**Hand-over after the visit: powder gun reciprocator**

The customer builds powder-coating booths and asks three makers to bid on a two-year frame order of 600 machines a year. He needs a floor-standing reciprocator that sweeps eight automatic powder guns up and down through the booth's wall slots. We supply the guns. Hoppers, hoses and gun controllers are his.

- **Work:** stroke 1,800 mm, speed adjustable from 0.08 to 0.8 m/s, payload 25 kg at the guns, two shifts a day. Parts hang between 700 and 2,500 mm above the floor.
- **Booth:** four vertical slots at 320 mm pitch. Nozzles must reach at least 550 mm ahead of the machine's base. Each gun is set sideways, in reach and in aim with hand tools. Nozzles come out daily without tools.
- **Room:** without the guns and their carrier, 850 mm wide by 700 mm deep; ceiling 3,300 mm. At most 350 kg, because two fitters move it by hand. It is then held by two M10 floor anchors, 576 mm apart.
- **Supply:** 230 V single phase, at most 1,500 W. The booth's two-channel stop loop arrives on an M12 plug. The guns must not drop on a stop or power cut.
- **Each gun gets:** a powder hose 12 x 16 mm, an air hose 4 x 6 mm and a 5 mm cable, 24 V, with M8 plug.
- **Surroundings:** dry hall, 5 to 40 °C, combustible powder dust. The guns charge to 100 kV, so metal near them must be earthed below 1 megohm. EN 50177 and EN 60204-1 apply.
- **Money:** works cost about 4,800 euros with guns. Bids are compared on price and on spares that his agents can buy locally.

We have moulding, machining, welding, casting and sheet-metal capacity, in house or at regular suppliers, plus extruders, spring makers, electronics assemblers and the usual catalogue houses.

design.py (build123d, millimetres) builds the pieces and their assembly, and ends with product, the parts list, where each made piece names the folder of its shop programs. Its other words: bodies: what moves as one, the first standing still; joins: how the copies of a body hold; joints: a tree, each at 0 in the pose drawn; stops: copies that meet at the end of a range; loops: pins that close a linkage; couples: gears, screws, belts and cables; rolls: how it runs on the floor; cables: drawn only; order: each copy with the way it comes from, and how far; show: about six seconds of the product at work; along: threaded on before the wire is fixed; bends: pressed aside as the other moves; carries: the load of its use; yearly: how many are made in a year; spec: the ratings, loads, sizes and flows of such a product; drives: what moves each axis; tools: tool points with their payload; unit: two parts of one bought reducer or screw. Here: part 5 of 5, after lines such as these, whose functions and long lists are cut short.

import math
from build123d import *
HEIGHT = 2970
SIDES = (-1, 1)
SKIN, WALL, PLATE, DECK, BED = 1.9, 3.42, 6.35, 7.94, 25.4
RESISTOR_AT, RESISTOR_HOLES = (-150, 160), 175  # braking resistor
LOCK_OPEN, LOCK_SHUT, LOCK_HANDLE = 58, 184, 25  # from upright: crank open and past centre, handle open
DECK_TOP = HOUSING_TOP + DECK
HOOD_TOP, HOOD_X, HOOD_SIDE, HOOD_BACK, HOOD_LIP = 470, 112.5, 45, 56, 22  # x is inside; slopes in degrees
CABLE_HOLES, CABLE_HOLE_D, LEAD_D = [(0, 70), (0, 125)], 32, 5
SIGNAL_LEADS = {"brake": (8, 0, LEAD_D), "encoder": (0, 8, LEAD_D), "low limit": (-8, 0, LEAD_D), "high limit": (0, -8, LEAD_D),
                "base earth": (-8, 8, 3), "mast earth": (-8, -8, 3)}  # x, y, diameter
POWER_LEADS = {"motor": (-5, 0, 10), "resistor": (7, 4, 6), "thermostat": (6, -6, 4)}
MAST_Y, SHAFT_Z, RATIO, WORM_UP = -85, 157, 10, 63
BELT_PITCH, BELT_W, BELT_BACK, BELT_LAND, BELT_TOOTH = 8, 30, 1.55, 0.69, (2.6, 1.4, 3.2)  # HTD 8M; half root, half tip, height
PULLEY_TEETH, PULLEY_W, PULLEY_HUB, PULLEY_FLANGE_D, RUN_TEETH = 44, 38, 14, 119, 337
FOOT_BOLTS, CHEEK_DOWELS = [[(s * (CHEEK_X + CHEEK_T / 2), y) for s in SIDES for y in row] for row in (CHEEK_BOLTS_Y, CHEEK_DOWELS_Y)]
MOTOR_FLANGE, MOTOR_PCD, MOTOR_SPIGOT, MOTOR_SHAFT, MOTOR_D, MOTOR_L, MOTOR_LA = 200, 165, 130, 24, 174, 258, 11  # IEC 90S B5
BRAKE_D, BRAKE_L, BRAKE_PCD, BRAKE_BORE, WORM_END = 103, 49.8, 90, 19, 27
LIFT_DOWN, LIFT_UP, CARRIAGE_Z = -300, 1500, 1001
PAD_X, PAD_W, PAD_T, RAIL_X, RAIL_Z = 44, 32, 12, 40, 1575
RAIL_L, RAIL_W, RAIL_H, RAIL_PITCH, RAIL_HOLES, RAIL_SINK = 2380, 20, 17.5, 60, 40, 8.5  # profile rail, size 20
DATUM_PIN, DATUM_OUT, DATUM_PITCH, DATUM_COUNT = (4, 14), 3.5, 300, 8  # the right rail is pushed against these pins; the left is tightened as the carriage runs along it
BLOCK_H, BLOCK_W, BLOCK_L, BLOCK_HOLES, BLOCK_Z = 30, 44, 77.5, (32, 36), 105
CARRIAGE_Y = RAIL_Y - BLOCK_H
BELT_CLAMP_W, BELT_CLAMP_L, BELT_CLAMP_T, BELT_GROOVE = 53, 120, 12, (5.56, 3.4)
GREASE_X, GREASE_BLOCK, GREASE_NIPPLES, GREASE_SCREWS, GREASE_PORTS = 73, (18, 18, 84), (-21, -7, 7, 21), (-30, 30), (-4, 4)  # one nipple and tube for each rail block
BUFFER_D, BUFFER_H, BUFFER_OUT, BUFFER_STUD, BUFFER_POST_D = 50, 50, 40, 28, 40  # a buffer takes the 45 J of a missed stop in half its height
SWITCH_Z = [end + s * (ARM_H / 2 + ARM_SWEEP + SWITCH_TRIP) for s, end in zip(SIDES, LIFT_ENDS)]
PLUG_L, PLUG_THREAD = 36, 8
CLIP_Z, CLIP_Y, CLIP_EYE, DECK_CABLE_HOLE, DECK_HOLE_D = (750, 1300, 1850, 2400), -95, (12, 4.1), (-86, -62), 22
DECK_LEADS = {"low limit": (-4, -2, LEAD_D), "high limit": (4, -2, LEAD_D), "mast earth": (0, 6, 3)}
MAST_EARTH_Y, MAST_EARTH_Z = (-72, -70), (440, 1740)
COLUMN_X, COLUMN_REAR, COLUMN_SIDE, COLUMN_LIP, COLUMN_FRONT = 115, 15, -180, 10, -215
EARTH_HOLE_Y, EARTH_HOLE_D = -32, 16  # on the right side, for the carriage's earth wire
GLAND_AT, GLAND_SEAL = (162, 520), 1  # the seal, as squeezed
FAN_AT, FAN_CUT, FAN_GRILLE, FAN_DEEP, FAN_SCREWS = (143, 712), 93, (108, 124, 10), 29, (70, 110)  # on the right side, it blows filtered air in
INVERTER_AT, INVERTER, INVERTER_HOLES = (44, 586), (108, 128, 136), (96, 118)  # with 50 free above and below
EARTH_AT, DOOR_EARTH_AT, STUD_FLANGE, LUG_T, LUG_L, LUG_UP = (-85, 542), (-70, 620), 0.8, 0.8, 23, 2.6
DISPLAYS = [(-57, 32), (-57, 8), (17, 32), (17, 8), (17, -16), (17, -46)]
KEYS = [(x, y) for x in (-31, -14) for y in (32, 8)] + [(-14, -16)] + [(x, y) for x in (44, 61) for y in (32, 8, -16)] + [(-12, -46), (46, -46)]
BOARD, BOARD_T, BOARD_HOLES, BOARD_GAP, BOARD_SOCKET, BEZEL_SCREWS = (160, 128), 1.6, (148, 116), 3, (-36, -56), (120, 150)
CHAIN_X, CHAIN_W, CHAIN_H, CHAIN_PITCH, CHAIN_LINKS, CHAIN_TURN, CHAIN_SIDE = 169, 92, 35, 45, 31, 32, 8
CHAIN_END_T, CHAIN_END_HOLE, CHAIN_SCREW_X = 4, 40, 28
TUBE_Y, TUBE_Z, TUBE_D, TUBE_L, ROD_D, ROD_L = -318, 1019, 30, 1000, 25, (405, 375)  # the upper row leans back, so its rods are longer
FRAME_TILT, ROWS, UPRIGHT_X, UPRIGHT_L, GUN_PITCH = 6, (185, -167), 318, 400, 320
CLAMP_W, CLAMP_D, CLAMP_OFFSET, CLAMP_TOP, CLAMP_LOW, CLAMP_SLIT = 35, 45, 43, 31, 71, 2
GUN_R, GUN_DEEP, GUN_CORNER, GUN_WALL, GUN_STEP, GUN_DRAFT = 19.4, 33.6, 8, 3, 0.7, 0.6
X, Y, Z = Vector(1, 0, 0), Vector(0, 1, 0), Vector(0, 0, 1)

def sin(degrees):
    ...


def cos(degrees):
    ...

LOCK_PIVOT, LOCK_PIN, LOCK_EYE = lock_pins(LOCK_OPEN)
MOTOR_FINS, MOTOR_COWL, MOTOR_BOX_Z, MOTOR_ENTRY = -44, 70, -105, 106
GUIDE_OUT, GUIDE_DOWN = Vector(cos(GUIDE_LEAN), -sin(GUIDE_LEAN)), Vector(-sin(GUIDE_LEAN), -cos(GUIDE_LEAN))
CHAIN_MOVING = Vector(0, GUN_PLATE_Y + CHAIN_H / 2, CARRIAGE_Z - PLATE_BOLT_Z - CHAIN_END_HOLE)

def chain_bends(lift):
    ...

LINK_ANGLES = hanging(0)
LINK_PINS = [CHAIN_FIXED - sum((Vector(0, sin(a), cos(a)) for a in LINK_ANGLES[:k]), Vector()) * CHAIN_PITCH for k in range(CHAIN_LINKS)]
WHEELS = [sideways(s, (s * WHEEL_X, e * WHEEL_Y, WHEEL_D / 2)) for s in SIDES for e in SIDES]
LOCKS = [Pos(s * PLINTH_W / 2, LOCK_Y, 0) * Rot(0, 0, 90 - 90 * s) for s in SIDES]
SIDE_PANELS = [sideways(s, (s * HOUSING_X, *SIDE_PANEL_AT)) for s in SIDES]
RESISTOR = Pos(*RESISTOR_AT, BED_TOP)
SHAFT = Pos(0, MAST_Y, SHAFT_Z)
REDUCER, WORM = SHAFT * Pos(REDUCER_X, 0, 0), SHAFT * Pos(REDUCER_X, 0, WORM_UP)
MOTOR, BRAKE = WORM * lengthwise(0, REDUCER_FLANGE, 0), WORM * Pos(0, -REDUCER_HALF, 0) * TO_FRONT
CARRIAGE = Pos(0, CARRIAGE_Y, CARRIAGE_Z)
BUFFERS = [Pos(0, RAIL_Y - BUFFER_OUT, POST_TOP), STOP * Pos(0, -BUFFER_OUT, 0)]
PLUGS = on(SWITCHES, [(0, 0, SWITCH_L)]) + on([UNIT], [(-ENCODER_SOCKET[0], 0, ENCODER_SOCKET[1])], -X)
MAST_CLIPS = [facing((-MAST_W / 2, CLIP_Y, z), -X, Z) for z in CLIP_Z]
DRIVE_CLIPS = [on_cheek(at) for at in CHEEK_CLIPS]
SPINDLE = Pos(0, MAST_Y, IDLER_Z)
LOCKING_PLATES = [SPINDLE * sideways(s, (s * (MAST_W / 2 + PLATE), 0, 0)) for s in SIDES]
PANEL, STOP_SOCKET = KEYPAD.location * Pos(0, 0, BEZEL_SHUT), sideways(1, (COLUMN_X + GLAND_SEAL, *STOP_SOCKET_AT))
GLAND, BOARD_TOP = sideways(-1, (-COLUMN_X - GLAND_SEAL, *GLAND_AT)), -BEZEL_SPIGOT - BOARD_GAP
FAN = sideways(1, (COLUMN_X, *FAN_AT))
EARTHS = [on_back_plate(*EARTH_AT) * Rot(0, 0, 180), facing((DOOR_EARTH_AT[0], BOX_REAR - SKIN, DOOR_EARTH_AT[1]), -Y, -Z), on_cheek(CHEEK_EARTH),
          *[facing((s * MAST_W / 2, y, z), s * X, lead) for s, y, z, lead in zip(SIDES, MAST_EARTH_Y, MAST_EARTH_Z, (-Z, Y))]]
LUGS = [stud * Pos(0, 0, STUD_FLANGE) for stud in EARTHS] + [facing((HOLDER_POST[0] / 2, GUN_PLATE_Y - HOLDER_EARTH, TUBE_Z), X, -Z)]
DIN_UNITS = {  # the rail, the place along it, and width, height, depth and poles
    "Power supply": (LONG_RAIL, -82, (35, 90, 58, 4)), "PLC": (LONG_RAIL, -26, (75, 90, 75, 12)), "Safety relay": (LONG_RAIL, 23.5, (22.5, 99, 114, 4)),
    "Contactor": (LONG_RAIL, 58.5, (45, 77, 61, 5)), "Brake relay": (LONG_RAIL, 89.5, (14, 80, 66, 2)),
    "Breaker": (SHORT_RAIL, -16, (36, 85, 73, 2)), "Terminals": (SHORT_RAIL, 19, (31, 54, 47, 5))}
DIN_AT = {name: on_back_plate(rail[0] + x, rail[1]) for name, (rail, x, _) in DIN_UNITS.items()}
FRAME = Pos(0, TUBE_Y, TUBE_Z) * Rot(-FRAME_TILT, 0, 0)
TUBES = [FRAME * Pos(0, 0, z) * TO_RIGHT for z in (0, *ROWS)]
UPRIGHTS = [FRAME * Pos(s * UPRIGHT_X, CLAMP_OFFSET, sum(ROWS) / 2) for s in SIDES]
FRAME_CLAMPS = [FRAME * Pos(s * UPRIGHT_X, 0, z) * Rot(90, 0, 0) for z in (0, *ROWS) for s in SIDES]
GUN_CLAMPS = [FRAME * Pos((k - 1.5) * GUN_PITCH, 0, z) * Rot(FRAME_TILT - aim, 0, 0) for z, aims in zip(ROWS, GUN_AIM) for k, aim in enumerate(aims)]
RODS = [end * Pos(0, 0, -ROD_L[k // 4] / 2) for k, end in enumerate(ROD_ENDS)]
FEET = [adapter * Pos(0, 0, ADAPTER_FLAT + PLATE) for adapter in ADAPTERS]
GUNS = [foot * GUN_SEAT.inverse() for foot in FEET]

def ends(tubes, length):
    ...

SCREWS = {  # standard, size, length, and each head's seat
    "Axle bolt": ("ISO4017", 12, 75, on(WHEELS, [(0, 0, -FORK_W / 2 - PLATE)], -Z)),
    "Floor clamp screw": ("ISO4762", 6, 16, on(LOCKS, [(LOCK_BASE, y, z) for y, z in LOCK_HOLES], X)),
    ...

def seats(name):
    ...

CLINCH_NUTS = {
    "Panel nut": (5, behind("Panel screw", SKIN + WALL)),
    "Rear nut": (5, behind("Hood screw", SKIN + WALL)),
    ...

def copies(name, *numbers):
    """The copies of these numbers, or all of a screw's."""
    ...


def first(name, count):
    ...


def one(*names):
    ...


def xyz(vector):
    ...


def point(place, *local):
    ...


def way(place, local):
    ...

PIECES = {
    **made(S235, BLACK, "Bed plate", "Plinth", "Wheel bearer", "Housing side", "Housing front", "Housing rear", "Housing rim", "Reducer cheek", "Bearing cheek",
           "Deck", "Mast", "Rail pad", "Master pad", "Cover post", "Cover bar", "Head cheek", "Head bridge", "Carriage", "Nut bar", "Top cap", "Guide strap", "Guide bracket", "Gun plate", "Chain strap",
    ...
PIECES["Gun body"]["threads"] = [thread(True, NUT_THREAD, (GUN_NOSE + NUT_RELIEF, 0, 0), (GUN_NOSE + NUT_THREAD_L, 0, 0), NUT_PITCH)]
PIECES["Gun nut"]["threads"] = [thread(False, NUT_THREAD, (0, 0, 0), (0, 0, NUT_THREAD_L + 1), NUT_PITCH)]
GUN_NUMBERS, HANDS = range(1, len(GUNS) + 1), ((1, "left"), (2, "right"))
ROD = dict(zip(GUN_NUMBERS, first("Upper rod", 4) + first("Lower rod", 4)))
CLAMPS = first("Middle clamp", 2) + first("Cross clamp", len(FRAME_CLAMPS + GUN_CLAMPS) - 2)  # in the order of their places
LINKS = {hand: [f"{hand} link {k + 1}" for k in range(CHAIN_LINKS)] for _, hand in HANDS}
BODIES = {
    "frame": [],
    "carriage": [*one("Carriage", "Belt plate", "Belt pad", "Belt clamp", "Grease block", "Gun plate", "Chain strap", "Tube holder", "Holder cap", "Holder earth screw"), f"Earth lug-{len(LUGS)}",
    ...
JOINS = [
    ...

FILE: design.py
    *[[CLAMPS[k + 5], ROD[k], "clamp"] for k in GUN_NUMBERS],
    *[[f"Tube plug-{k + 1}", f"Cross tube-{k // 2 + 1}", "press"] for k in range(6)],
    *[[f"Rod plug-{k + 1}", f"Upright-{k // 2 + 1}", "press"] for k in range(4)],
    *[j for k in GUN_NUMBERS for j in ([f"Rod plug-{k + 4}", ROD[k], "press"], [f"Rod adapter-{k}", ROD[k], "glue"])],  # conductive epoxy
]


def joint(name, kind, on_body, moves, at, axis, **more):
    return {"name": name, "type": kind, "on": on_body, "moves": moves, "at": xyz(at), "axis": xyz(axis), **more}


def in_lock(place, pin):
    return point(place, pin.X, 0, pin.Y)


LOCK_TURN, LINK_BENDS = LOCK_SHUT - LOCK_OPEN, chain_bends(0)
# Along its tube a gun slides up to an upright's clamp or its neighbour; the outer ones also slide off the end
TO_END, OUTER_IN_TO, INNER_OUT_TO = TUBE_L / 2 + CLAMP_W - 1.5 * GUN_PITCH, 1.5 * GUN_PITCH - UPRIGHT_X - CLAMP_W, UPRIGHT_X - GUN_PITCH / 2 - CLAMP_W
GUN_SLIDES = [[-TO_END, OUTER_IN_TO], [-INNER_OUT_TO, GUN_PITCH - 2 * GUN_R], [2 * GUN_R - GUN_PITCH, INNER_OUT_TO], [-OUTER_IN_TO, TO_END]]
JOINTS = [
    joint("lift", "slide", "frame", "carriage", CARRIAGE.position, Z, range=[LIFT_DOWN, LIFT_UP]),
    joint("pulley", "hinge", "frame", "drive shaft", SHAFT.position, X),
    joint("motor", "hinge", "frame", "motor shaft", WORM.position, Y),
    joint("idler", "hinge", "frame", "idler", SPINDLE.position, X),
    *[joint(f"gun {k + 1} place", "slide", "carriage", f"gun {k + 1}", at.position, X, range=GUN_SLIDES[k % 4], holds_by=[CLAMPS[k + 6], f"Cross tube-{k // 4 + 2}"],
            **({"comes_out": True} if k % 4 in (0, 3) else {})) for k, at in enumerate(GUN_CLAMPS)],
    *[joint(f"wheel {k + 1}", "hinge", "frame", f"wheel {k + 1}", at.position, X) for k, at in enumerate(WHEELS)],
    *[j for (k, hand), lock in zip(HANDS, LOCKS) for j in (
        joint(f"{hand} clamp", "hinge", "frame", f"{hand} handle", in_lock(lock, LOCK_PIVOT), way(lock, Y), range=[0, LOCK_TURN], holds_by=[f"Floor clamp handle-{k}", f"Floor clamp body-{k}"]),
        joint(f"{hand} clamp link", "hinge", f"{hand} handle", f"{hand} link", in_lock(lock, LOCK_PIN), way(lock, Y)),
        joint(f"{hand} plunger", "slide", "frame", f"{hand} plunger", in_lock(lock, LOCK_EYE), -Z))],
    *[joint(body, "hinge", parent, body, s * CHAIN_X * X + pin, -X, range=[round(-bend - 2, 2), round(CHAIN_TURN + 3 - bend, 2)], limp=True)
      for s, (_, hand) in zip(SIDES, HANDS) for parent, body, pin, bend in zip(["frame"] + LINKS[hand], LINKS[hand], LINK_PINS, LINK_BENDS)],
]


def put(pieces, source, travel):
    return {"put": [pieces] if isinstance(pieces, str) else pieces, "from": xyz(source), "travel": travel}


def led(pieces, *moves):
    """Put in by several straight moves, which are listed from its place outward."""
    return {"put": pieces, "path": [xyz(move) for move in moves]}


def group(name, steps, source, travel):
    return [{"group": name, "steps": steps}, put(f"@{name}", source, travel)]


def along_axes(name, places, travel, numbers=None):
    """One step for each direction in which these copies go in."""
    steps = {}
    for k in numbers or range(1, len(places) + 1):
        steps.setdefault(tuple(way(places[k - 1], Z)), []).append(f"{name}-{k}")
    return [put(names, source, travel) for source, names in steps.items()]


def screw_in(name, *numbers):
    return along_axes(name, seats(name), SCREWS[name][2] + 2, numbers)


def press_in(name, *numbers):
    return along_axes(name, CLINCH_NUTS[name][1], 5, numbers)


def with_nuts(piece, nuts, numbers, source, travel):
    """A sheet whose nuts are pressed in before it is fitted."""
    return group(f"{piece} with nuts", [{"put": [piece]}, *press_in(nuts, *numbers)], source, travel)


def pinch_tube(*clamps):
    return screw_in("Pinch screw", *[4 * k - n for k in clamps for n in (3, 2)])


def pinch_rod(*clamps):
    return [led(copies("Pinch screw", 4 * k - 1, 4 * k), -X * 36, Vector(way((FRAME_CLAMPS + GUN_CLAMPS)[k - 1], -Z)) * 25) for k in clamps]


BASE_STEPS = [
    {"put": ["Bed plate-1"]}, put("Belly plate-1", -Z, 20), put(first("Wheel bearer", 4) + first("Anchor sleeve", 2), -Z, 70), put("Plinth-1", Z, 100), put(first("Clamp pad", 2), -Z, 80),
    *with_nuts("Housing side-1", "Panel nut", range(1, 5), Z, 30), *with_nuts("Housing side-2", "Panel nut", range(5, 9), Z, 30), *with_nuts("Housing front-1", "Panel nut", range(9, 13), -Y, 30),
    put(first("Corner bar", 2), Y, 30), put("Housing rim-1", Z, 30),
    put(first("Cheek dowel", len(CHEEK_DOWELS)), Z, 40), put("Reducer cheek-1", Z, 30),
    *group("bearing cheek", [{"put": ["Bearing cheek-1"]}, put("Earth stud-3", -X, 15)], Z, 30), *screw_in("Cheek screw"),
    *[put([f"Wheel {part}-{k}" for part in ("centre", "tread", "bearings")], -Z, 90) for k in range(1, 5)], put(first("Wheel shim", 8), -Z, 60), *screw_in("Axle bolt"),
    *[led([f"Axle nut-{k + 1}"], Vector(way(at, Z)) * 19, -Z * 50) for k, at in enumerate(WHEELS)],
    *[put([f"Floor clamp {part}-{k}" for part in ("body", "handle", "grip", "link", "plunger", "foot")], way(lock, X), 40) for (k, _), lock in zip(HANDS, LOCKS)], *screw_in("Floor clamp screw"),
]
DRIVE_STEPS = [
    {"group": "gear motor", "steps": [
        {"put": one("Reducer case", "Worm wheel", "Worm")}, put(one("Motor housing", "Motor cowl", "Motor rotor"), Y, 70),
        *[led([bolt], Y * 26, at.position - MOTOR.position - Y * MOTOR_LA) for bolt, at in zip(copies("Motor bolt"), seats("Motor bolt"))],
        put(one("Brake body", "Brake rotor"), -Y, 50), *screw_in("Brake screw")]},
    led(["@gear motor"], X * 4, Y * 26, Z * 16, Y * 500), *screw_in("Reducer screw"),
    put("Drive pulley-1", Z, 240),
    *group("shaft", [{"put": ["Drive shaft-1"]}, put(first("Shaft key", 2), Z, 10), put("Shaft circlip-1", X, 12)], X, 380),
    led(one("Flange bearing housing", "Flange bearing ring"), -X * 60, Z * 240), *screw_in("Bearing bolt"),
    *screw_in("Pulley set screw"), *screw_in("Bearing set screw"),
    put("Tether post-1", -X, 10), put(one("Encoder ring", "Encoder reader"), -X, 20), *screw_in("Encoder set screw"), *screw_in("Tether screw"), put("Sensor plug-3", Y, 10),
    put(copies("Cable clip", 5, 6), -X, 20), *screw_in("Clip screw", 5, 6), put("Earth lug-3", -X, 15), put("Earth nut-3", -X, 15),
    put("Braking resistor-1", Z, 250), *screw_in("Resistor screw"), *with_nuts("Housing rear-1", "Rear nut", (), Y, 30), *screw_in("Rear screw"),
]
MAST_STEPS = [
    {"put": ["Deck-1"]}, put(one("Mast", "Cover bar", "Buffer post"), Z, 30), put(one("Rail pad", "Master pad"), -Y, 20), put(first("Cover post", 6), Y, 20),
    put("Head cheek-1", -X, 20), put("Head cheek-2", X, 20), put("Head bridge-1", -Y, 80), *along_axes("Earth stud", EARTHS, 15, (4, 5)),
    put(first("Datum pin", DATUM_COUNT), -Y, 15), put(first("Rail", 2), -Y, 30), *screw_in("Rail screw"), put(copies("Rail block", 1, 3), Z, RAIL_L), put(copies("Rail block", 2, 4), Z, RAIL_L),
    *group("carriage", [
        {"put": ["Carriage-1"]}, put(first("Nut bar", 2) + first("Striker", 2), -Y, 50), put("Grease block-1", Y, 20), *screw_in("Grease block screw")], -Y, 90), *screw_in("Block screw"),
    *[step for k, _ in HANDS for step in group(f"limit {k}", [
        {"put": [f"Limit switch-{k}"]}, put(f"Switch nut-{2 * k}", Y, 30), put(f"Switch bracket-{k}", -Y, 90), put(f"Switch nut-{2 * k - 1}", -Y, 30)], -X, 40)], *screw_in("Switch screw"),
    put(first("Sensor plug", 2), Y, 10), *along_axes("Earth lug", LUGS, 15, (4, 5)), *along_axes("Earth nut", LUGS, 15, (4, 5)),
    put("Deck grommet-1", Z, 20), put(first("Cable clip", 4), -X, 20), *screw_in("Clip screw", 1, 2, 3, 4),
    *group("idler", [
        {"put": ["Idler-1"]}, *[put([f"Idler bearing inner-{k}", f"Idler bearing outer-{k}"], X, 40) for k, _ in HANDS], put("Idler circlip-1", X, 15),
        put("Idler spindle-1", X, 90), put("Spindle circlip-1", -X, 55), put("Spindle circlip-2", X, 55)], -Y, 120),
    *screw_in("Tension bolt"), *along_axes("Locking plate", LOCKING_PLATES, 20), *screw_in("Spindle screw"),
    put("End stop-1", -Y, 30), *screw_in("Stop screw"), *[put([f"Buffer stud-{k}", f"Buffer-{k}"], way(at, Z), BUFFER_STUD + 2) for (k, _), at in zip(HANDS, BUFFERS)],
]
BELT_STEPS = [  # the ends' teeth are counted into the open clamp through the carriage's window
    put("Belt clamp-1", -Y, 60), {"put": ["Belt-1"], "in_place": "threaded"}, put("Belt pad-1", -Y, 40), put("Belt plate-1", -Y, 20), *screw_in("Belt screw"), *screw_in("Belt plate screw"),
]
COVER_STEPS = [
    *with_nuts("Top cap-1", "Cap nut", (), Z, 50), *screw_in("Cap screw"), put("Front cover-1", -Y, 60), *screw_in("Front cover screw"),
    *group("column cover", [{"put": ["Column cover-1"]}, *press_in("Cover nut", 1, 2), *press_in("Lap nut")], Y, 260), *with_nuts("Side cover-1", "Cover nut", (3,), X, 30),
    *screw_in("Column cover screw"), *screw_in("Lap screw"), put(one("Grease plug", "Earth grommet"), X, 12),
    *[{"put": [lip], "in_place": "threaded"} for lip in first("Inner strip", 2) + first("Outer strip", 2)],  # glued on before, they fold past the carriage as the covers go on
    *along_axes("Side panel", SIDE_PANELS, 20), put("Front panel-1", -Y, 20), *screw_in("Panel screw"),
]
PANEL_OUT = Vector(way(PANEL, Z))
BOX_STEPS = [
    *group("box", [
        {"put": ["Box shell-1"]}, *press_in("Fan nut"), *with_nuts("Back plate-1", "Back plate nut", (), Y, 200), put("Earth stud-1", Y, 15),
        *with_nuts("Box floor-1", "Door nut", (1, 3), -Z, 40), *with_nuts("Box desk-1", "Door nut", (2, 4), Z, 200),
        put(first("Door ledge", 2), Y, 20), put(one("Long DIN rail", "Short DIN rail"), Y, 30), *screw_in("DIN rail screw"), put("Earth lug-1", Y, 30), put("Earth nut-1", Y, 30),
        put("Inverter-1", Y, 200), *screw_in("Inverter screw"), *[led([copy], Y * 12, -Z * 20, Y * 190) for copy in one(*DIN_UNITS)],
        put(one("Fan housing", "Fan rotor", "Filter mat"), X, 35), *screw_in("Fan screw"),
        put("Gland seal-1", -X, 5), put("Cable gland-1", -X, 20), put("Gland nut-1", X, 12),
        put("Gland seal-2", X, 5), put("Stop socket-1", X, 25), put("Gland nut-2", -X, 20)], Y, 60),
    *screw_in("Box screw"), put(one("Signal grommet", "Power grommet"), Z, 15),
    *group("hood", [{"put": ["Hood-1"]}, put(first("Hood gusset", 2), -Y, 20), *press_in("Hood nut")], Y, 300), *screw_in("Hood screw"), *screw_in("Box floor screw"),
    *group("keypad", [
        {"put": ["Bezel-1"]}, put("Key foil-1", PANEL_OUT, 10), put("Bezel gasket-1", -PANEL_OUT, 10), put(first("Board spacer", 4), -PANEL_OUT, 10),
        *group("board", [{"put": ["Keypad board-1"]}, put(first("Display", len(DISPLAYS)) + first("Key switch", len(KEYS)), PANEL_OUT, 10)], -PANEL_OUT, 20),
        *screw_in("Board screw")], PANEL_OUT, 30),
    put(first("Keypad clamp", 4), -PANEL_OUT, 8), *screw_in("Keypad screw"),
    *group("door", [{"put": ["Box door-1"]}, put("Earth stud-2", -Y, 15), put("Door gasket-1", -Y, 15), put(first("Door spacer", 4), -Y, 10), put("Earth lug-2", -Y, 15), put("Earth nut-2", -Y, 15)], Y, 30),
    *screw_in("Door screw"),
]
GUIDE_STEPS = [
    put("Guide strap-1", Y, 20), *screw_in("Strap screw"),
    *with_nuts("Guide bracket-1", "Bracket nut", (1, 2), -X, 20), *with_nuts("Guide bracket-2", "Bracket nut", (3, 4), X, 20), *screw_in("Bracket screw"),
    put(first("Chain fixed end", 2), Y, 50), *screw_in("Fixed end screw"),
    *[step for k, hand in HANDS for step in group(f"{hand} guide", [
        {"put": [f"Guide floor-{k}"]}, put(f"Guide cheek-{2 * k - 1}", -X, 20), put(f"Guide cheek-{2 * k}", X, 20),
        put(copies("Guide tie", 3 * k - 2, 3 * k - 1, 3 * k), (0, GUIDE_OUT.X, GUIDE_OUT.Y), 20)], Y, 60)], *screw_in("Guide screw"), *screw_in("Guide foot screw"),
    put("Gun plate-1", -Y, 20), *screw_in("Gun plate screw"),
    *group("chain strap", [{"put": ["Chain strap-1"]}, put(first("Chain moving end", 2), Y, 40), *screw_in("Moving end screw")], -Y, 50), *screw_in("Chain strap screw"),
    *[{"put": [link], "in_place": "opened"} for link in first("Chain link", 2 * CHAIN_LINKS)],  # each link's pins snap into the last one's eyes
]


def gun_steps(k):
    ahead, up = Vector(way(GUNS[k - 1], X)), way(FEET[k - 1], Z)
    rod = Vector(way(RODS[k - 1], -Z))
    return [
        *group(f"gun {k}", [
            {"put": [f"Gun body-{k}"]}, put([f"Cascade-{k}", f"Contact pin-{k}"], -Vector(way(FEET[k - 1], X)), 280), put(f"Gun foot-{k}", -Vector(up), 10), put(f"Rod adapter-{k}", -Vector(up), 10),
            *screw_in("Gun screw", 2 * k - 1, 2 * k), *group(f"gun cap {k}", [{"put": [f"Gun cap-{k}"]}, put(f"Cap seal-{k}", ahead, 40), put(f"Powder seal-{2 * k - 1}", ahead, 15)], -ahead, 50),
            put(f"Socket nut-{k}", -ahead, 30), put(f"Powder tube-{k}", ahead, 300),
            *group(f"electrode {k}", [{"put": [f"Electrode holder-{k}", f"Contact ring-{k}"]}, put(f"Powder seal-{2 * k}", -ahead, 25)], ahead, 25),
            put(f"Nozzle-{k}", ahead, 25), put(f"Gun nut-{k}", ahead, 115), put(ROD[k], -rod, 40)], rod, 120),
        *pinch_rod(k + 6), *screw_in("Gun earth screw", k), put(f"Rod plug-{k + 4}", -rod, 16)]


def row_steps(row):
    """A row's tube, with the clamps of its four guns and of the two uprights threaded on."""
    guns = [4 * row - 1 + n for n in range(4)]
    order = [(guns[1], -1), (guns[2], 1), (2 * row - 1, -1), (2 * row, 1), (guns[0], -1), (guns[3], 1)]
    return [{"put": [f"Cross tube-{row}"]}, *[put(CLAMPS[k - 1], s * X, 400) for k, s in order], *pinch_tube(*[k for k, _ in order])]


FRAME_UP = Vector(way(FRAME, Z))
FRAME_STEPS = [
    put("Tube holder-1", -Y, 20), *screw_in("Holder screw"), put(f"Earth lug-{len(LUGS)}", X, 5), *screw_in("Holder earth screw"),
    *group("gun frame", [
        {"put": ["Cross tube-1"]}, put("Middle clamp-1", -X, 240), put("Middle clamp-2", X, 240), put(first("Upright", 2), FRAME_UP, 240), *pinch_tube(1, 2), *screw_in("Middle pinch screw"), *pinch_rod(1, 2),
        *group("upper row", row_steps(2), FRAME_UP, 120), *group("lower row", row_steps(3), -FRAME_UP, 60), *pinch_rod(3, 4, 5, 6),
        *along_axes("Tube plug", ends(TUBES, TUBE_L), 16), *along_axes("Rod plug", ends(UPRIGHTS, UPRIGHT_L), 16)], -Y, 120),
    put("Holder cap-1", -Y, 30), *screw_in("Holder cap screw"), *[step for k in GUN_NUMBERS for step in gun_steps(k)],
]


def stroke(start, end):
    """The lift's run at 0.8 m/s, link by link, with the drag chains as they hang."""
    count = round(abs(end - start) / 50)
    heights = [start + (end - start) * (k + 1) / count for k in range(count)]
    return [{"move": {"lift": z, **{links[k]: round(bend - LINK_BENDS[k], 3) for links in LINKS.values() for k, bend in enumerate(bends) if k not in (0, CHAIN_LINKS - 4)}}, "seconds": 50 / 800, "steady": True}
            for z, bends in zip(heights, map(chain_bends, heights))]


def cable(d, finish, leaves, arrives, *points, body="frame"):
    """A smooth run on one body, with its direction at each end."""
    points = [Vector(p) for p in points]
    ways = [leaves, *[(b - a) / (b - a).length ** 2 + (c - b) / (c - b).length ** 2 for a, b, c in zip(points, points[1:], points[2:])], arrives]
    return {"d": d, "finish": finish, "through": [[body, xyz(p), xyz(Vector(w).normalized())] for p, w in zip(points, ways)]}


def terminal(name, pole, row):
    """Poles count from the left; row is 1 above the nose and -1 below."""
    w, h, d, poles = DIN_UNITS[name][2]
    return DIN_AT[name].position + Vector((pole - 0.5) * w / poles - w / 2, d - 18, row * (h / 2 - 7))


def wire(d, finish, start, end, out):
    """From terminal to terminal, in a bow that stands out to y = out."""
    middle = (start + end) / 2
    return cable(d, finish, Y, -Y, start, (middle.X, out, middle.Z), end)


def through_floor(hole, lead):
    """Straight down through a grommet in the box's floor."""
    x, y, _ = {**SIGNAL_LEADS, **POWER_LEADS}[lead]
    return [(CABLE_HOLES[hole][0] + x, CABLE_HOLES[hole][1] + y, HOOD_TOP + z) for z in (20, 6, -6, -20)]


def through_clip(clip, forward=1):
    return [point(clip, forward * u, *CLIP_EYE) for u in (-16, -7, 7, 16)]


def through_deck(lead):
    x, y, _ = DECK_LEADS[lead]
    return [(DECK_CABLE_HOLE[0] + x, DECK_CABLE_HOLE[1] + y, DECK_TOP - DECK / 2 + z) for z in (-16, -7, 7, 16)]


def grease_tube(side, end):
    """From the grease block's upper or lower end to the side port of a rail block."""
    x, y, top, port = GREASE_X + GREASE_PORTS[side > 0], CARRIAGE_Y + 7, GREASE_BLOCK[2] / 2, BLOCK_Z - BLOCK_L / 2 + 7
    gap = (BELT_CLAMP_L / 2 + port - 7) / 2
    past = [(x, top + 5), (x - 16, gap), (RAIL_X, gap), (RAIL_X - BLOCK_W / 2, gap)] if side < 0 else [(x, port - 15)]
    points = [(x, top), *past, (side * RAIL_X + BLOCK_W / 2 - 0.7, port)]
    return cable(4, "white plastic", end * Z, -X, *[(u, y, CARRIAGE_Z + end * z) for u, z in points], body="carriage")


def lug_end(k):
    return point(LUGS[k], LUG_L, 0, LUG_UP)


CORD, SHEATH, BROWN, BLUE, RED, EARTH = "black rubber", "grey plastic", "brown plastic", "blue plastic", "red plastic", "#a8c020 plastic"
CORD_END, SOCKET_END = Vector(-88, *GLAND_AT), Vector(point(STOP_SOCKET, 0, 0, -16))
INVERTER_LOW, INVERTER_TOP = INVERTER_AT[1] - INVERTER[1] / 2 + 11, INVERTER_AT[1] + INVERTER[1] / 2 - 11
PLUG_ENDS = [Vector(point(plug, 0, 0, PLUG_L)) for plug in PLUGS]
EARTH_X, EARTH_HOLE = CHAIN_X - CHAIN_SCREW_X, Vector(COLUMN_X - SKIN / 2, EARTH_HOLE_Y, MAST_EARTH_Z[1])

# Supply rails
# 230 V, 16 A: cord 3 x 1.5 mm2, two-pole breaker, then the 24 V supply and, through the contactor, the inverter (14 A in).
# 3 x 230 V, 7.5 A: inverter to the motor (4.6 A, 6.9 at peak) by a screened cable 4 x 1.5 mm2 with a pair for its thermistors; its chopper feeds the braking resistor by 2 x 1.5 mm2.
# 24 V, 2.5 A: PLC 0.3 A, keypad 0.2 A, encoder 0.05 A, safety relay 0.1 A, filter fan 0.17 A, contactor coil 0.15 A, brake and its relay 1.1 A.
# Stop: the booth's stop buttons plug into the socket, and its two channels go to the safety relay. That relay's three contacts feed the inverter's safe-torque-off inputs,
#   the brake relay's contact, and, through the braking resistor's thermal switch, the contactor's coil. It reads the contactor's mirror contact before each start, and tells the PLC.
# Brake: the inverter's own brake contact works the brake relay, which feeds the coil by 2 x 0.75 mm2; a trip of the inverter drops the brake without the PLC.
# Limit switches: each is fed by the inverter and goes to its input that inhibits that direction and drops the brake contact; the PLC only reads them.
# Encoder: the PLC's fast counter. Keypad and inverter: RS-485 from the PLC.
# Fans: the filter fan runs from the 24 V supply; the motor's sits on its shaft, and the inverter feeds its own.
# Earth: from the terminal block to the studs of box, door, base and mast, and to inverter, motor and bezel. From the mast's upper stud a wire runs through the right drag chain
#   to a bare pad on the tube holder, whose bare seat bonds the tubes and guns. Covers, hood and straps are bare round their screws. The bezel's lug is not drawn
# Guns: each cascade's socket takes 24 V from its own gun controller, whose cables and hoses are laid in the drag chains on site.
CABLES = [
    cable(8, CORD, (-1, 0.6, 0), X, (625, -10, 4), (538, 45, 4), (380, 260, 4), (150, 380, 4), (-90, 365, 40), (-215, 335, 150), (-266, 328, 250), (-250, 305, 335),
          (-205, 215, 462), (-168, GLAND_AT[0] + 10, GLAND_AT[1] - 10), *[GLAND.position - X * u for u in (24, 18, -9)], CORD_END),
    cable(3, BROWN, X, -Y, CORD_END, (-70, 140, 548), terminal("Breaker", 1, -1)),
    cable(3, BLUE, X, -Y, CORD_END, (-60, 140, 548), terminal("Breaker", 2, -1)),
    cable(3, EARTH, X, -Y, CORD_END, (-52, 130, 552), terminal("Terminals", 1, -1)),
    cable(3, EARTH, Y, -X, terminal("Terminals", 2, -1), (-46, 74, 570), (-44, 48, 548), lug_end(0)),
    cable(3, EARTH, Y, Z, terminal("Terminals", 3, -1), (-40, 96, 560), (-24, 146, 512), (2, 152, 508), (14, 152, INVERTER_LOW)),
    cable(3, EARTH, Y, -Y, terminal("Terminals", 4, -1), (-34, 82, 566), (-18, 80, 520), *through_floor(0, "base earth"), (-30, 74, 320), (-62, 40, 222), lug_end(2)),
    cable(3, EARTH, Y, Z, terminal("Terminals", 5, -1), (-27, 74, 572), (-17, 64, 520), *through_floor(0, "mast earth"), (-66, 40, 330), (-86, -26, 284), *through_deck("mast earth"), lug_end(3)),
    cable(3, EARTH, Y, Z, terminal("Terminals", 1, 1), (-52, 120, 650), (-42, 165, 640), (-28, 180, 556), (-48, 182, 522), (-69, 184, 552), lug_end(1)),  # slack, to set the door aside
    cable(3, EARTH, Y, PANEL_OUT, terminal("Terminals", 2, 1), (-47, 112, 668), (-56, 140, 760), point(seats("Keypad screw")[2], 0, 0, 25), point(seats("Keypad screw")[2], 0, 0, 2.2)),
    cable(3, BROWN, Y, -Y, terminal("Breaker", 1, 1), (-66, 122, 668), (10, 112, 682), (38, 96, 698), terminal("Contactor", 1, -1)),
    cable(3, BLUE, Y, -Y, terminal("Breaker", 2, 1), (-50, 116, 662), (16, 108, 674), (46, 98, 694), terminal("Contactor", 2, -1)),
    wire(3, BROWN, terminal("Breaker", 1, 1), terminal("Power supply", 1, -1), 112),
    wire(3, BLUE, terminal("Breaker", 2, 1), terminal("Power supply", 3, -1), 112),
    cable(3, BROWN, Y, -Z, terminal("Contactor", 1, 1), (42, 112, 740), (42, 116, INVERTER_TOP)),
    cable(3, BLUE, Y, -Z, terminal("Contactor", 2, 1), (50, 112, 740), (50, 116, INVERTER_TOP)),
    wire(2, RED, terminal("Power supply", 4, 1), terminal("PLC", 4, 1), 100),
    wire(2, BLUE, terminal("Power supply", 3, 1), terminal("PLC", 5, 1), 112),
    wire(3, SHEATH, terminal("Power supply", 2, 1), terminal("Safety relay", 1, 1), 150),  # 24 V and its return, which is looped on to the coils
    cable(3, CORD, Y, X, terminal("Power supply", 4, -1), (-60, 130, 700), (-10, 158, 688), (56, 150, 686), point(FAN, 0, -45, -FAN_DEEP)),
    cable(3, RED, -X, -Y, SOCKET_END + Z * 2, (60, 178, 524), (30, 182, 580), (24, 170, 680), terminal("Safety relay", 2, -1)),  # the stop's two channels, a pair each
    cable(3, RED, -X, -Y, SOCKET_END - Z * 2, (66, 180, 520), (38, 184, 580), (30, 172, 680), terminal("Safety relay", 3, -1)),
    cable(3, SHEATH, Y, -Z, terminal("Safety relay", 4, -1), (32, 144, 682), (32, 144, INVERTER_TOP)),  # safe torque off
    cable(3, SHEATH, Y, -Y, terminal("Safety relay", 4, 1), (48, 142, 792), (64, 110, 786), terminal("Contactor", 4, 1)),  # coil feed and mirror contact
    cable(2, RED, Y, -Y, terminal("Safety relay", 3, 1), (56, 152, 796), (88, 116, 790), terminal("Brake relay", 2, 1)),
    cable(3, SHEATH, Y, -Y, terminal("Safety relay", 1, -1), (4, 140, 706), (-4, 116, 708), terminal("PLC", 10, -1)),
    cable(3, SHEATH, Y, -Z, terminal("Brake relay", 1, 1), (76, 106, 764), (70, 108, 720), (70, 108, INVERTER_TOP)),  # the inverter's brake contact
    cable(4, SHEATH, Y, -Z, terminal("PLC", 12, -1), (7, 106, 686), (4, 126, 660), (4, 130, INVERTER_TOP)),
    cable(4, SHEATH, Y, PANEL_OUT, terminal("PLC", 11, 1), (4, 108, 812), point(PANEL, *BOARD_SOCKET, -26), point(PANEL, *BOARD_SOCKET, BOARD_TOP - BOARD_T)),
    cable(10, CORD, -Z, -Z, (-2, 125, INVERTER_LOW), *through_floor(1, "motor"), (4, 121, 370), point(MOTOR, 63, MOTOR_ENTRY, MOTOR_BOX_Z)),

    cable(6, SHEATH, -Z, Y, (24, 130, INVERTER_LOW), *through_floor(1, "resistor"), (-8, 148, 390), (-115, 110, 260), (-150, 42, 150), point(RESISTOR, 0, 10 - RESISTOR_HOLES / 2, 20)),
    cable(4, SHEATH, Y, Y, terminal("Contactor", 5, -1), (78, 92, 692), (90, 100, 658), (104, 110, 630), (104, 116, 560), (104, 117, 534), (84, 118, 514), (24, 119, 512), *through_floor(1, "thermostat"),
          (-12, 100, 400), (-100, 96, 262), (-134, 44, 150), point(RESISTOR, 16, 10 - RESISTOR_HOLES / 2, 20)),
    cable(LEAD_D, SHEATH, Y, X, terminal("Brake relay", 1, -1), (88, 92.5, 698), (96, 91, 668), (104, 88, 630), (104, 84, 560), (104, 82, 534), (84, 77, 514), (28, 71, 514), *through_floor(0, "brake"), (0, 66, 340), (-58, 36, 268),
          *through_clip(DRIVE_CLIPS[0], -1), *through_clip(DRIVE_CLIPS[1], -1), (-62, -186, 254), (-30, -198, 244), point(BRAKE, -BRAKE_D / 2, 0, 37)),
    cable(LEAD_D, CORD, Y, -Y, terminal("PLC", 7, -1), (-22, 112, 684), (-18, 104, 600), (-16, 92, 535), *through_floor(0, "encoder"), (-30, 96, 330), (-118, 50, 190), PLUG_ENDS[2]),
    cable(LEAD_D, CORD, -Z, -Y, (-4, 88, INVERTER_LOW), *through_floor(0, "low limit"), (-74, 50, 320), (-92, -32, 272), *through_deck("low limit"), (-92, -40, SWITCH_Z[0] - 60), PLUG_ENDS[0] + (-3, 24, -14), PLUG_ENDS[0]),
    cable(LEAD_D, CORD, -Z, -Y, (6, 86, INVERTER_LOW), *through_floor(0, "high limit"), (-56, 36, 322), (-79, -32, 274), *through_deck("high limit"), (-74, -46, 480), (-70, -46, SWITCH_Z[0]),
          *[p for clip in MAST_CLIPS for p in through_clip(clip)], (-72, -50, SWITCH_Z[1] - 70), PLUG_ENDS[1] + (1, 24, -14), PLUG_ENDS[1]),
    {"d": 3, "finish": EARTH, "through": [
        *cable(3, EARTH, Y, -Z, lug_end(4), EARTH_HOLE - X * 30, EARTH_HOLE - X * 6, EARTH_HOLE + X * 6, (EARTH_X - 4, -18, 1724), (EARTH_X, 2, 1686))["through"],
        *[[body, xyz(EARTH_X * X + pin), [0, -sin(a), -cos(a)]] for body, pin, a in zip(LINKS["right"], LINK_PINS, LINK_ANGLES)],
        *cable(3, EARTH, Z, Z, EARTH_X * X + CHAIN_MOVING, (EARTH_X, -226, 962), (126, -252, 988), (64, -278, 972), (36, -280, 976), lug_end(5), body="carriage")["through"]]},
    *[grease_tube(side, end) for side in SIDES for end in SIDES],
]

product = {
    "name": "Powder gun reciprocator",
    "yearly": 600,
    "pieces": PIECES,
    "bodies": BODIES,
    "joins": JOINS,
    "joints": JOINTS,
    "stops": [stop for k, hand in HANDS for stop in (
        {"joint": f"{hand} clamp", "at": 0, "between": [f"Floor clamp plunger-{k}", f"Floor clamp body-{k}"]},
        {"joint": f"{hand} clamp", "at": LOCK_TURN, "between": [f"Floor clamp handle-{k}", f"Floor clamp body-{k}"]})],
    "loops": [loop for s, (_, hand), lock in zip(SIDES, HANDS, LOCKS) for loop in (
        {"between": [f"{hand} link", f"{hand} plunger"], "at": in_lock(lock, LOCK_EYE), "axis": xyz(Y)},
        {"between": [LINKS[hand][-1], "carriage"], "at": xyz(s * CHAIN_X * X + CHAIN_MOVING), "axis": xyz(X)})],
    "couples": [
        {"follows": "pulley", "drive": "lift", "ratio": -360 / (PULLEY_TEETH * BELT_PITCH), "between": one("Drive pulley", "Belt clamp"), "belt": "Belt-1"},
        {"follows": "idler", "drive": "pulley", "between": one("Drive pulley", "Idler"), "belt": "Belt-1"},
        {"follows": "motor", "drive": "pulley", "ratio": RATIO, "between": one("Worm", "Worm wheel"), "unit": True}],
    "rolls": {"along": [0, -1, 0], "wheels": [[f"wheel {k}", f"Wheel tread-{k}"] for k in range(1, 5)]},
    "bends": [[lip, "Carriage-1"] for lip in first("Inner strip", 2) + first("Outer strip", 2)],
    "drives": [{"joint": "lift", "by": one("Motor housing", "Motor rotor"), "rated": 1050, "peak": 1580, "speed": 800, "brake": True}],
    "tools": [{"on": "Tube holder-1", "at": [0, -780, 1060], "payload_kg": 25}],
    "carries": [{"on": copies("Rod adapter", *GUN_NUMBERS), "newtons": 245}],
    "cables": CABLES,
    "order": [*BASE_STEPS, *DRIVE_STEPS, *group("mast", MAST_STEPS, Z, 60), *screw_in("Mast bolt", 1, 2), *screw_in("Mast bolt", 3, 4), *screw_in("Deck screw"), *BELT_STEPS,
              *COVER_STEPS, *BOX_STEPS, *GUIDE_STEPS, *FRAME_STEPS],
    "show": [{"move": {"roll": 150}, "seconds": 0.8}, {"move": {"left clamp": LOCK_TURN, "right clamp": LOCK_TURN}, "seconds": 0.6},
             *stroke(0, LIFT_UP), *stroke(LIFT_UP, LIFT_DOWN), *stroke(LIFT_DOWN, 0)],
    "spec": {"grams": 300000, "size": [None, None, HEIGHT], "volts": 230, "watts": 1500},
}
